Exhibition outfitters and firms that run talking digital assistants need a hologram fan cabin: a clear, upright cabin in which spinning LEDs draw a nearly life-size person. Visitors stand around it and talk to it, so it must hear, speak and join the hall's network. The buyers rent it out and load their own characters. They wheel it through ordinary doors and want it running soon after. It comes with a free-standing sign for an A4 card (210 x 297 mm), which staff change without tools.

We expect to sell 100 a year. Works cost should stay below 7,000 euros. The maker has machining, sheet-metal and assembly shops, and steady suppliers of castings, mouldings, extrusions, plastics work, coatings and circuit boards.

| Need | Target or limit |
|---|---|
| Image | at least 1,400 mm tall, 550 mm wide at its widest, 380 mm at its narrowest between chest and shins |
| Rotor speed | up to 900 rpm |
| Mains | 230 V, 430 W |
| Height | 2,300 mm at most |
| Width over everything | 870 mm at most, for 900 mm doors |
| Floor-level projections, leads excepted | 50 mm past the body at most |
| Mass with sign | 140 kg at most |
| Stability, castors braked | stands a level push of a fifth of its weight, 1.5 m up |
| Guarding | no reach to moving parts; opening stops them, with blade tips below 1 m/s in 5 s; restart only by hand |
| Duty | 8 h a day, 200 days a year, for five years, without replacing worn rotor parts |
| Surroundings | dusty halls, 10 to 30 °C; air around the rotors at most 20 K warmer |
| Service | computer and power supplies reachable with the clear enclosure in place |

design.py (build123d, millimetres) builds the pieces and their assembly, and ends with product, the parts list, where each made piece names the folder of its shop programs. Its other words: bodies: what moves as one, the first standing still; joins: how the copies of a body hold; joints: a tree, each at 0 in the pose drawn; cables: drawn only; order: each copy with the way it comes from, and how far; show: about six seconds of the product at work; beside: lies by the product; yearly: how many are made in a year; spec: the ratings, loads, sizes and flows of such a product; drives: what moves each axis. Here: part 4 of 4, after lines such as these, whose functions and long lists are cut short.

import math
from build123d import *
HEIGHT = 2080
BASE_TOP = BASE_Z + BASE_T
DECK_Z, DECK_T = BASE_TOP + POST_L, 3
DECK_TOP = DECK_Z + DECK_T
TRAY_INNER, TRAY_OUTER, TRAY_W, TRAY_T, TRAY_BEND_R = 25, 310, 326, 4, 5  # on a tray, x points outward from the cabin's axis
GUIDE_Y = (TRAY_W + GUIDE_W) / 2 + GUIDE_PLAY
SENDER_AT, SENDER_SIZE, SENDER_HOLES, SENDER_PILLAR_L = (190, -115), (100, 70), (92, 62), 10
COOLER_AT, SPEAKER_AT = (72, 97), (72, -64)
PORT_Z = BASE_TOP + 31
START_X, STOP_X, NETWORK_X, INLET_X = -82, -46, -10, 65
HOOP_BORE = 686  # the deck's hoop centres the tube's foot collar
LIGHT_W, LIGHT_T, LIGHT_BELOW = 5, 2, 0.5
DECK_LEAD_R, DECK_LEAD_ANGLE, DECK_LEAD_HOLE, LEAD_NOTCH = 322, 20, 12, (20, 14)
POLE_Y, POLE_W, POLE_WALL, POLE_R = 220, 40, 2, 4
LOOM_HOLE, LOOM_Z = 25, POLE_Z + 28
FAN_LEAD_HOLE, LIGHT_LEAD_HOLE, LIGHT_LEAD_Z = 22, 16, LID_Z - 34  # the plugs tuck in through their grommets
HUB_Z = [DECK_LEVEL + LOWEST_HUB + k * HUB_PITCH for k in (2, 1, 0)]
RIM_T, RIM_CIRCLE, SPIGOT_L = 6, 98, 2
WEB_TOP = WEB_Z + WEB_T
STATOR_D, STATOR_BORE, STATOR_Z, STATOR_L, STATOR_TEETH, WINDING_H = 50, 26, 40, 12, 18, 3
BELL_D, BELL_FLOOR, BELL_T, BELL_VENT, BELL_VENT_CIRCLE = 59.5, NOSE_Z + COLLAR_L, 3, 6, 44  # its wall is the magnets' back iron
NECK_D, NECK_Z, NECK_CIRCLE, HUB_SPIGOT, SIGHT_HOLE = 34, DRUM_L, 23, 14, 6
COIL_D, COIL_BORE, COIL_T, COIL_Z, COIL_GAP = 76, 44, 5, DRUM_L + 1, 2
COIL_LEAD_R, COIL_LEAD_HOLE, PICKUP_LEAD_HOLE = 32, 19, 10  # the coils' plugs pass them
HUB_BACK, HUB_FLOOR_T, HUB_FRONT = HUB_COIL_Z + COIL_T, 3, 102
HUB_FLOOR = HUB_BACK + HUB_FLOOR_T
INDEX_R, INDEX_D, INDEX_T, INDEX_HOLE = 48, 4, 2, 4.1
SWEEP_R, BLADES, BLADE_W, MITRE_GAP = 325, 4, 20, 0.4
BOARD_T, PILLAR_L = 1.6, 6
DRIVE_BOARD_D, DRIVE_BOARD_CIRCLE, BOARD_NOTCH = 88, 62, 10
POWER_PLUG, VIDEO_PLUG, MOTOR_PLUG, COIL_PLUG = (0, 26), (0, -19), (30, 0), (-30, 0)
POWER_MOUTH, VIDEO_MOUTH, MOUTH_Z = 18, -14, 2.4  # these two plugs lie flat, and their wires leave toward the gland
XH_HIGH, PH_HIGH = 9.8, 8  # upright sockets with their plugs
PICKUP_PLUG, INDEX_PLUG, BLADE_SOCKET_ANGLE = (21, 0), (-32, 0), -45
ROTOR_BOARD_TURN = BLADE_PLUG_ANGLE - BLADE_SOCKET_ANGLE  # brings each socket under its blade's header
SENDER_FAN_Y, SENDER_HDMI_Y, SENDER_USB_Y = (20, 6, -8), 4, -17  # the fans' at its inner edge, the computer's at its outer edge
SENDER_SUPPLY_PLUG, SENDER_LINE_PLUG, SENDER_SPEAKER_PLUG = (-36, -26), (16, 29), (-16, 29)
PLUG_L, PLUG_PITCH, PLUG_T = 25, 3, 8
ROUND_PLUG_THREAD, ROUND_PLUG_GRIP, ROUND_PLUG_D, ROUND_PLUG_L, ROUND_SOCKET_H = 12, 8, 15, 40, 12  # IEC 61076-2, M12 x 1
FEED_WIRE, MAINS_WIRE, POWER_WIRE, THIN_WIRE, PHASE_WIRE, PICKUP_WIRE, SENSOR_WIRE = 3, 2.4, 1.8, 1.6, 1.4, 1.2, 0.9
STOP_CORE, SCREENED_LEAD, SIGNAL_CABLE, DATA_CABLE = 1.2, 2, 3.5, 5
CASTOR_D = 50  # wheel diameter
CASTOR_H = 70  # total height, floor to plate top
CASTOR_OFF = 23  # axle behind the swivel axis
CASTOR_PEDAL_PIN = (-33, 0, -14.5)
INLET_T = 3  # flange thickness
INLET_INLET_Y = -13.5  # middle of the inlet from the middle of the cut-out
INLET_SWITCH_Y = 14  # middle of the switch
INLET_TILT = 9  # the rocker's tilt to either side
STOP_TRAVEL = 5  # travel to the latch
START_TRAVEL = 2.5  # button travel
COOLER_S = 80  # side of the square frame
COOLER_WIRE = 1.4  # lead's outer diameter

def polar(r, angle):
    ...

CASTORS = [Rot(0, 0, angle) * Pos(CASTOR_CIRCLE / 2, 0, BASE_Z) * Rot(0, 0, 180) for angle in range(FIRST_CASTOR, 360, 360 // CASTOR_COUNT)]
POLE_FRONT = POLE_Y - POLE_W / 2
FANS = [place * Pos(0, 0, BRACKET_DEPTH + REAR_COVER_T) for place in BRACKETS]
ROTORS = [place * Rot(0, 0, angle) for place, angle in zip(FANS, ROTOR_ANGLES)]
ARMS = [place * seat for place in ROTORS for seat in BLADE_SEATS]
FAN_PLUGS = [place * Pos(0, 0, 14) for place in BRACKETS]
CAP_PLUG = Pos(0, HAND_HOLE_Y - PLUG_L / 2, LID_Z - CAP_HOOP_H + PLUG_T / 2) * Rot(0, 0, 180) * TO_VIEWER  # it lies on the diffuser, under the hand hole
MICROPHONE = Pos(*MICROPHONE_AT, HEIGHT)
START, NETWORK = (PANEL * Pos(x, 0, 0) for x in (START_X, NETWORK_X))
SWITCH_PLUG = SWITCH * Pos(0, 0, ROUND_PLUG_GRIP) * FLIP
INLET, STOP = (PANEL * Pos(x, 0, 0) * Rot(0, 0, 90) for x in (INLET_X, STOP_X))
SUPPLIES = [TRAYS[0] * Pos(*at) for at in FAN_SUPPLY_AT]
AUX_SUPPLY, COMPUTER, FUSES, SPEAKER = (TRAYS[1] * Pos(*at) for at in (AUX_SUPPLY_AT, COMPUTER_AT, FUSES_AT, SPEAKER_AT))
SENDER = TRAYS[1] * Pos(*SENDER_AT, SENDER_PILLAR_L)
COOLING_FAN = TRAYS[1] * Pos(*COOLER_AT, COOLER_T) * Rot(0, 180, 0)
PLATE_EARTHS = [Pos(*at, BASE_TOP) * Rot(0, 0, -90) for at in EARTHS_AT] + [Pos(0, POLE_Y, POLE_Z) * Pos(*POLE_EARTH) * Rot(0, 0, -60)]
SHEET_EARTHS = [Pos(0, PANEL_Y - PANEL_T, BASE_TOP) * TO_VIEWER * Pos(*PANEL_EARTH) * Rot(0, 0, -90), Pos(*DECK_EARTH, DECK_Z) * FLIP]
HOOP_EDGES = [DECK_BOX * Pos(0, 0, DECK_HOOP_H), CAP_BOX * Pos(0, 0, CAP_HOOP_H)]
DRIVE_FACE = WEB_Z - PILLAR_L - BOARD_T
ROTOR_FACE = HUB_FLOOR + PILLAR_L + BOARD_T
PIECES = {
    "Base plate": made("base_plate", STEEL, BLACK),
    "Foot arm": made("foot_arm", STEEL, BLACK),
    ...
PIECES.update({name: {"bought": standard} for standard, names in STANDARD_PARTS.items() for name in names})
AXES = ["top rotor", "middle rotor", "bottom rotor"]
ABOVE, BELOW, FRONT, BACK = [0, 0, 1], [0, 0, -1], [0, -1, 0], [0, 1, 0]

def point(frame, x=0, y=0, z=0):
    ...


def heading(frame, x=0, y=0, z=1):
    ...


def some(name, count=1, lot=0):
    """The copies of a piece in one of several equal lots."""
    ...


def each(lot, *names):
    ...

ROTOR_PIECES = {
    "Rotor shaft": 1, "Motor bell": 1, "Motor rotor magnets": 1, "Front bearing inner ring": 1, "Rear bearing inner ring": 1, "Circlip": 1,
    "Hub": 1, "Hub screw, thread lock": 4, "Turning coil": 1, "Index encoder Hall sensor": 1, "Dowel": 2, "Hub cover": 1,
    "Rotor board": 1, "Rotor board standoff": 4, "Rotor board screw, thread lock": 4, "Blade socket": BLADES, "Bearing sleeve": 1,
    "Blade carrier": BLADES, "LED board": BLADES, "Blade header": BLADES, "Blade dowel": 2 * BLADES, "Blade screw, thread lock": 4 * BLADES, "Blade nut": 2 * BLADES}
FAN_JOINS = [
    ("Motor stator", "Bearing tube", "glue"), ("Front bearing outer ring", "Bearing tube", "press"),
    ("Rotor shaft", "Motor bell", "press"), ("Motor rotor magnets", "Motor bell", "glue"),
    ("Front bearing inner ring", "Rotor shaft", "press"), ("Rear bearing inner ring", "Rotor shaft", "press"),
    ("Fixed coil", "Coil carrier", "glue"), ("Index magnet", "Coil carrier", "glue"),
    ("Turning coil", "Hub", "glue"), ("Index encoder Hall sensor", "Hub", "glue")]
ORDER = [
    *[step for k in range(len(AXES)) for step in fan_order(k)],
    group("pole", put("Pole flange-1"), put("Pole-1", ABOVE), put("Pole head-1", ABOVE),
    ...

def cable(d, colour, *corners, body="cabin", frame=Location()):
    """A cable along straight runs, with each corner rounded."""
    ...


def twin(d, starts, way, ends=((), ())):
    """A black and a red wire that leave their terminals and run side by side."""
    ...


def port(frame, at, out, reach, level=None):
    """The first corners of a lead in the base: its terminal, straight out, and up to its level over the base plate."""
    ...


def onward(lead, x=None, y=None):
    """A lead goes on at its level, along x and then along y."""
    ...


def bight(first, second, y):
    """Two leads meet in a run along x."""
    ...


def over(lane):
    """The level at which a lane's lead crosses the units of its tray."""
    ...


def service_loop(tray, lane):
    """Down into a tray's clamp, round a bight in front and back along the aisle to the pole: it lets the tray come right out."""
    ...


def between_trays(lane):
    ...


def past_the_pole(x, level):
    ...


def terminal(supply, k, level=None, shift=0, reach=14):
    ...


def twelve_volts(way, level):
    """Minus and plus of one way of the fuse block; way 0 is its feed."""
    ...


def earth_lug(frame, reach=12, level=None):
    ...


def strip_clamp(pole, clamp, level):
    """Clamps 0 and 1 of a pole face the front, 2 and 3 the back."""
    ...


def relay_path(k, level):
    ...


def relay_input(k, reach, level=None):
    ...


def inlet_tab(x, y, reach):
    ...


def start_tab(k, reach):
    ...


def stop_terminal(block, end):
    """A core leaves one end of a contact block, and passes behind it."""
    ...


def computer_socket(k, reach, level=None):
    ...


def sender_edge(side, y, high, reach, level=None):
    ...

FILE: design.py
def sender_plug(at, high, level):
    return port(SENDER, (*at, BOARD_T + high), ABOVE, level - TRAY_T - SENDER_PILLAR_L - BOARD_T - high)


def panel_socket(frame, reach):
    return port(frame, (0, 0, -10), BELOW, reach)


def up_the_pole(apron, across, above, lane):
    """In through the loom grommet and over to a lane beside the bracket bolts."""
    x, y, z = lane[0], POLE_Y + lane[1], LOOM_Z + above
    return [(across, POLE_FRONT - apron, z), (across, y, z), (across, y, z + 60), (x, y, z + 140)]


def mains_wires():
    (main, first, second, third, pole), (panel, deck) = PLATE_EARTHS, SHEET_EARTHS
    wires = [cable(MAINS_WIRE, "green", *corners) for corners in (
        inlet_tab(0, INLET_INLET_Y + 2, 55) + earth_lug(main, 24)[::-1],
        strip_clamp(2, 1, over(11)) + service_loop(0, 11) + past_the_pole(52, 50) + earth_lug(first, 12, 50)[::-1],
        terminal(AUX_SUPPLY, 2, over(9)) + service_loop(1, 9) + past_the_pole(TRAY_INNER, 30)[:1] + earth_lug(second, 20, 30)[::-1],
        earth_lug(pole, 30) + [(POLE_W + 50, POLE_Y + 36, PORT_Z - 12)] + earth_lug(second, 25)[::-1],
        earth_lug(panel, 10) + earth_lug(third, 12, 24)[::-1],
        bight(earth_lug(deck, 25), earth_lug(third), POLE_FRONT),
        *[terminal(supply, 2, 38) + strip_clamp(2, clamp, 38)[::-1] for supply, clamp in zip(SUPPLIES, (3, 2, 0))])]
    for k, colour in enumerate(("brown", "blue")):  # live and neutral loop on from one fan supply to the next
        side, coming, going = 2 * k - 1, 9 + k, 7 + k
        wires += [cable(MAINS_WIRE, colour, *corners) for corners in (
            inlet_tab(7 * side, INLET_INLET_Y - 2, 14) + inlet_tab(4 * side, INLET_SWITCH_Y - 3.5, 14)[::-1],
            strip_clamp(k, 0, over(coming)) + service_loop(0, coming) + past_the_pole(46, 31 - 4 * side) + inlet_tab(4 * side, INLET_SWITCH_Y + 3.5, 20)[::-1],
            strip_clamp(k, 1, over(going)) + between_trays(going) + terminal(AUX_SUPPLY, k, over(going))[::-1],
            terminal(SUPPLIES[0], k, 42, -1.3) + strip_clamp(k, 2, 42)[::-1],
            *[terminal(last, k, None, 1.3, 24 + 4 * k) + terminal(supply, k, None, -1.3, 24 + 4 * k)[::-1] for last, supply in zip(SUPPLIES, SUPPLIES[1:])])]
    return wires


def base_leads():
    ring, deck_light, cap_light = HOOP_BORE / 2 - LIGHT_T - 0.8, *[point(box, z=-LIGHT_BELOW - LIGHT_W / 2)[2] for box in HOOP_EDGES]
    to_deck_light = [(*polar(r, DECK_LEAD_ANGLE), z) for r, z in ((DECK_LEAD_R, DECK_Z - 8), (DECK_LEAD_R, DECK_TOP + 10), (ring, deck_light))]
    behind_tray = [(x, GUIDE_Y, DECK_Z - 8) for x in (TRAY_INNER, TRAY_OUTER - 20)]

    def to_cap(side):
        """The slack lets the plug be drawn up through the hand hole."""
        slack = [(x * side, POLE_Y + y, LIGHT_LEAD_Z) for x, y in ((2, 11), (2, 32), (70, 32), (70, 48))]
        return [*up_the_pole(55, 6.5 * side, 2.5, (13 * side, 11)), (13 * side, POLE_Y + 11, LIGHT_LEAD_Z - 90), (2 * side, POLE_Y + 11, LIGHT_LEAD_Z - 30),
                *slack, *port(CAP_PLUG, (-side * PLUG_PITCH / 2, 0, 0), BELOW, 10)[::-1]]

    def from_cap(side):
        return onward(port(CAP_PLUG, (-side * PLUG_PITCH / 2, 0, PLUG_L), ABOVE, 10), 90 * side)

    cooler = port(COOLING_FAN, (0, -COOLER_S / 2 - 0.5, COOLER_WIRE), FRONT, 10, 40)
    speaker = port(SPEAKER, (23, 0, 22), (1, 0, 0), 18, 40)
    return [
        *[cable(FEED_WIRE, colour, *terminal(AUX_SUPPLY, k, 44), *tab[::-1]) for colour, k, tab in zip(("black", "red"), (3, 6), twelve_volts(0, 44))],
        *twin(POWER_WIRE, twelve_volts(-2, 45), computer_socket(0, 20, 45)[::-1]),
        *twin(THIN_WIRE, twelve_volts(-3, 42), sender_plug(SENDER_SUPPLY_PLUG, XH_HIGH, 42)[::-1]),
        *twin(THIN_WIRE, twelve_volts(1, over(10)), service_loop(1, 10) + behind_tray + to_deck_light),
        *twin(THIN_WIRE, twelve_volts(2, over(2)), service_loop(1, 2) + to_cap(1)),
        *twin(THIN_WIRE, ([], []), [*onward(from_cap(1), y=ring - 14), (0, ring, cap_light)]),
        *twin(COOLER_WIRE, twelve_volts(-1, 40), cooler[::-1]),
        *twin(THIN_WIRE, ([], []), sender_plug(SENDER_SPEAKER_PLUG, PH_HIGH, 40) + onward(speaker, y=SENDER_AT[1] + SENDER_SPEAKER_PLUG[1])[::-1]),
        cable(DATA_CABLE, "black", *computer_socket(5, 60), *sender_edge(1, SENDER_HDMI_Y, 3, 52)[::-1]),  # HDMI
        cable(SIGNAL_CABLE, "black", *computer_socket(4, 68), *sender_edge(1, SENDER_USB_Y, 5.5, 60)[::-1]),  # USB
        cable(SCREENED_LEAD, "black", *computer_socket(3, 30, 46), *sender_plug(SENDER_LINE_PLUG, PH_HIGH, 46)[::-1]),  # line out
        cable(DATA_CABLE, "grey", *computer_socket(1, 45), (computer_socket(1, 45)[-1].X, SPEAKER_AT[1], BASE_TOP + over(0)), *service_loop(1, 0),
              *past_the_pole(-30, 44), *panel_socket(NETWORK, 45)[::-1]),
        cable(SCREENED_LEAD, "black", *computer_socket(2, 30, over(1)), *service_loop(1, 1), *to_cap(-1)),
        cable(SCREENED_LEAD, "black", *from_cap(-1), *onward(port(MICROPHONE, (0, 0, -7), BELOW, 10), -90, POLE_Y)[::-1])]  # core and screen


def stop_circuit():
    """The yellow leads have four cores each. The cover switch's is folded in the pole, so that its plug can be drawn out at the top."""
    tail = point(SWITCH_PLUG, z=ROUND_PLUG_L)[2]
    fold = [(x, POLE_Y + y, tail - below) for x, y, below in (
        (13, 0, 240), (13, -13, 180), (13, -13, 50), (-13, -13, 50), (-13, -13, 150), (4, 4, 150), (4, 4, 70), (0, 0, 25), (0, 0, 0))]
    fork = past_the_pole(STOP_X, PORT_Z - BASE_TOP)
    return [
        cable(SIGNAL_CABLE, "yellow", *relay_input(2, 18, over(1)), *service_loop(0, 1), *up_the_pole(24, 6.5, -2.5, (13, 0)), *fold),
        cable(SIGNAL_CABLE, "yellow", *relay_input(0, 18, over(0)), *service_loop(0, 0), *fork),
        *[cable(STOP_CORE, "yellow", fork[-1], *stop_terminal(block, end)[::-1]) for block in (-1, 1) for end in (-1, 1)],
        *twin(THIN_WIRE, [start_tab(k, 25) for k in (0, 2)], (relay_input(1, 18, over(2)) + service_loop(0, 2) + past_the_pole(START_X, 31))[::-1]),
        *twin(THIN_WIRE, twelve_volts(3, over(6)), between_trays(6)[::-1], [relay_path(k, over(6))[::-1] for k in (6, 7)])]


def fan_leads(k):
    fan, lane, above = FANS[k], 11 - 6 * k, 4.6 * (k - 1)
    turning = {"body": AXES[k], "frame": ROTORS[k] * Rot(0, 0, ROTOR_BOARD_TURN)}

    def riser(side, apron):
        return [*up_the_pole(apron, 2.5 * side, above, (8 * side, lane)), (8 * side, POLE_Y + lane, HUB_Z[k]), (2 * side, POLE_FRONT, HUB_Z[k]),
                point(FAN_PLUGS[k], 0, side * PLUG_PITCH / 2)]

    def tail(side, mouth):
        """From the plug in the bracket through the gland to a plug on the drive board."""
        y, z = side * PLUG_PITCH / 2, DRIVE_FACE - MOUTH_Z
        return [point(FAN_PLUGS[k], 0, y, PLUG_L), point(fan, 0, y, z), point(fan, 0, -mouth, z)]

    level, apron = over(3 + k), 26 + 6 * k
    leads = [cable(POWER_WIRE, "red", *terminal(SUPPLIES[k], 5, 41), *relay_path(k, 41)[::-1]),
             *twin(POWER_WIRE, (terminal(SUPPLIES[k], 4, level), relay_path(len(AXES) + k, level)), service_loop(0, 3 + k) + riser(-1, apron)),
             *twin(POWER_WIRE, ([], []), tail(-1, POWER_MOUTH)),
             cable(SIGNAL_CABLE, "grey", *sender_edge(-1, SENDER_FAN_Y[k], MOUTH_Z, 22, level), *service_loop(1, 3 + k), *riser(1, apron)),
             cable(SIGNAL_CABLE, "grey", *tail(1, VIDEO_MOUTH))]
    notch, low, plugs, roof = DRIVE_BOARD_D / 2 - 2.5, SPIGOT_L + 1, DRIVE_FACE - XH_HIGH, HUB_FRONT - 0.8
    for y in (-2.5, 0, 2.5):
        leads.append(cable(PHASE_WIRE, "yellow", (STATOR_D / 2 - 2.5, y, STATOR_Z - 1.8), (BELL_D / 2 - 2.5, y, WEB_TOP + 4.5), (notch, y, WEB_TOP + 4.5),
                           (notch, y, low), (MOTOR_PLUG[0], y, low), (MOTOR_PLUG[0], y, plugs), frame=fan))
    for y in (-2, 2):
        leads.append(cable(PHASE_WIRE, "white", (-COIL_LEAD_R, y / 2, COIL_Z), (-COIL_LEAD_R, y / 2, NECK_Z - SPIGOT_L), (-notch, y, STATOR_Z + STATOR_L),
                           (-notch, y, low), (COIL_PLUG[0], 2 * y, low), (COIL_PLUG[0], 2 * y, plugs), frame=fan))
        leads.append(cable(PICKUP_WIRE, "white", (COIL_LEAD_R, y / 2, HUB_BACK), (COIL_LEAD_R, y / 2, roof),
                           (PICKUP_PLUG[0], y / 2, roof), (PICKUP_PLUG[0], y / 2, ROTOR_FACE + XH_HIGH), **turning))
    for y, colour in ((-2, "red"), (0, "yellow"), (2, "black")):
        leads.append(cable(SENSOR_WIRE, colour, (-INDEX_R, y / 2, HUB_FLOOR + HUB_FLOOR_T), (-INDEX_R, y / 2, ROTOR_FACE + 2), (INDEX_PLUG[0] - 10, y, roof),
                           (INDEX_PLUG[0], y, roof), (INDEX_PLUG[0], y, ROTOR_FACE + PH_HIGH), **turning))
    return leads


# The loom is tied and sleeved, and each coil wire of a drive board forks to three poles
CABLES = mains_wires() + base_leads() + stop_circuit() + [lead for k in range(len(AXES)) for lead in fan_leads(k)]


product = {
    "name": "Hologram fan cabin for a digital human, with three LED rotors",
    "yearly": 100,
    "pieces": PIECES,
    "bodies": {
        "cabin": ["Base plate-1"],
        **{axis: [copy for name, count in ROTOR_PIECES.items() for copy in some(name, count, k)] for k, axis in enumerate(AXES)},
        **{f"castor {k + 1}": each(k, "Castor fork") for k in range(len(CASTORS))},
        **{f"pedal {k + 1}": each(k, "Castor pedal") for k in range(len(CASTORS))},
        **{f"wheel {k + 1}": each(k, "Castor wheel") for k in range(len(CASTORS))},
        "impeller": ["Cooling fan impeller-1"],
        "rocker": ["Mains rocker-1"],
        "stop head": ["Emergency stop head-1"],
        "start button": ["Start button-1"],
    },
    "joins": [
        ["Pole-1", "Pole flange-1", "weld"], ["Pole head-1", "Pole-1", "weld"], ["Sign tongue-1", "Sign foot-1", "weld"],  # MIG
        ["Deck hoop-1", "Deck-1", "weld"], ["Cap hoop-1", "Cap lid-1", "weld"], ["Cap rim-1", "Cap lid-1", "weld"],  # TIG, stitched
        ["Light ring-1", "Deck hoop-1", "glue"], ["Light ring-2", "Cap hoop-1", "glue"], ["Cap gasket-1", "Cap lid-1", "glue"],  # self-adhesive
        ["Foot collar-1", "Clear tube-1", "glue"], ["Head collar-1", "Clear tube-1", "glue"],  # two-part acrylic cement
        ["Cap reflector-1", "Cap lid-1", "glue"], ["Diffuser-1", "Deck hoop-1", "rests"], ["Diffuser-2", "Bezel-2", "rests"],
        ["Deck grommet-1", "Deck-1", "snap"], ["Microphone-1", "Cap lid-1", "snap"],
        *[[grommet, "Pole-1", "snap"] for grommet in ["Loom grommet-1", "Light lead grommet-1", *some("Fan lead grommet", len(AXES))]],
        ["Sign pane-1", "Sign border-1", "glue"], ["Sign border-1", "Sign upright-1", "glue"], ["Sign card-1", "Sign border-1", "rests"],
        ["Sign card-1", "Sign upright-1", "rests"],
        *[[*each(k, a, b), how] for k in range(len(AXES)) for a, b, how in FAN_JOINS],
        *[[*each(n, "LED board", "Blade carrier"), "glue"] for n in range(len(ARMS))],  # acrylic transfer film
        *[[dowel, f"Hub-{k + 1}", "press"] for k in range(len(AXES)) for dowel in some("Dowel", 2, k)],
        *[[dowel, f"Hub cover-{k + 1}", "press"] for k in range(len(AXES)) for dowel in some("Blade dowel", 2 * BLADES, k)],
        *[[socket, f"Rotor board-{k + 1}", "solder"] for k in range(len(AXES)) for socket in some("Blade socket", BLADES, k)],
        *[[*each(n, "Blade header", "LED board"), "solder"] for n in range(len(ARMS))],
    ],
    "joints": [
        *[{"name": axis, "type": "hinge", "on": "cabin", "moves": axis, "at": point(fan, z=STATOR_Z), "axis": FRONT} for axis, fan in zip(AXES, FANS)],
        *[{"name": f"castor swivel {k}", "type": "hinge", "on": "cabin", "moves": f"castor {k}", "at": point(place), "axis": ABOVE}
          for k, place in enumerate(CASTORS, 1)],
        *[{"name": f"castor wheel {k}", "type": "hinge", "on": f"castor {k}", "moves": f"wheel {k}",
           "at": point(place, -CASTOR_OFF, 0, CASTOR_D / 2 - CASTOR_H), "axis": heading(place, 0, 1, 0)} for k, place in enumerate(CASTORS, 1)],
        *[{"name": f"castor brake {k}", "type": "hinge", "on": f"castor {k}", "moves": f"pedal {k}",
           "at": point(place, *CASTOR_PEDAL_PIN), "axis": heading(place, 0, -1, 0), "range": [0, 15]} for k, place in enumerate(CASTORS, 1)],
        {"name": "cooling fan", "type": "hinge", "on": "cabin", "moves": "impeller", "at": point(COOLING_FAN), "axis": BELOW},
        {"name": "mains switch", "type": "hinge", "on": "cabin", "moves": "rocker", "at": point(INLET, 0, INLET_SWITCH_Y, INLET_T - 1),
         "axis": heading(INLET, 0, 1, 0), "range": [0, 2 * INLET_TILT]},
        {"name": "emergency stop", "type": "slide", "on": "cabin", "moves": "stop head", "at": point(STOP), "axis": heading(STOP, z=-1), "range": [0, STOP_TRAVEL]},
        {"name": "start", "type": "slide", "on": "cabin", "moves": "start button", "at": point(START), "axis": FRONT, "range": [0, START_TRAVEL]},
    ],
    # Direct drive at 0.19 N m per ampere: 1.9 A lasting, 2.8 A peak. Air drag takes 0.22 N m at the usual 750 rpm, and 0.32 N m at the top speed of 900.
    "drives": [{"joint": axis, "by": each(k, "Motor stator", "Motor rotor magnets"), "rated": 0.36, "peak": 0.53, "speed": 5400, "brake": False}
               for k, axis in enumerate(AXES)],
    # Every wire in the base is insulated for the mains' voltage.
    # Mains, 230 V 3.4 A (6.9 A at 100 V), in 0.75 mm2: inlet with T8A fuse and switch, terminal strip, light supply and three fan supplies.
    #   Base plate, pole, panel, deck and each supply have an earth wire of their own; each half of the bare skirt has four screws in the base plate.
    # 24 V 4.5 A, one rail a fan: fan supply, two contacts of the safety relay, power lead up the pole, plug in the bracket, drive board J1.
    #   Its three-phase driver feeds the motor (J3, 2.8 A peak), its half bridge the fixed coil (J4, 50 W). There is no holding brake;
    #   without the rail, three transistors on the board load the windings with 2.6 A, and the blade tips are down to 1 m/s within 3 s.
    # 4.2 V, 4 x 2 A on each rotor: turning coil, rectifier and four converters on the rotor board, socket and header to each LED board.
    #   The Hall sensor takes 3.3 V from the rotor board.
    # Each fan's signal cable runs from the sender board
    #   up the pole to drive board J2, with two pairs: that lane as LVDS, which goes on as light through the shaft, and RS-485, by which
    #   the computer starts, stops, sets and watches the motor. The rotor board recovers the lane's clock from the light.
    # 12 V 12.5 A: light supply, fuse block; from there computer (7 A), sender board (1.6 A; it drives the loudspeaker), both light rings
    #   (2.5 A each), cooling fan and safety relay (0.5 A each). The microphone and the network socket go to the computer.
    # Stop circuit: each of the safety relay's two channels runs through one output of the cover switch and one contact of the stop button,
    #   which sits beside the mains switch. They also open as the cap is lifted. After a stop, the rails return only with the start button.
    "cables": CABLES,
    "order": ORDER,
    "show": [
        {"light": True, "seconds": 0.5},
        {"move": {axis: 360 for axis in AXES}, "seconds": 2},
        {"move": {axis: 2520 for axis in AXES}, "seconds": 4, "steady": True},
    ],
    "beside": ["Sign foot-1"],
    "spec": {
        "size": [None, None, HEIGHT],
        "grams": 125000,
        "volts": 230, "watts": 430, "rpm": 900,
    },
}
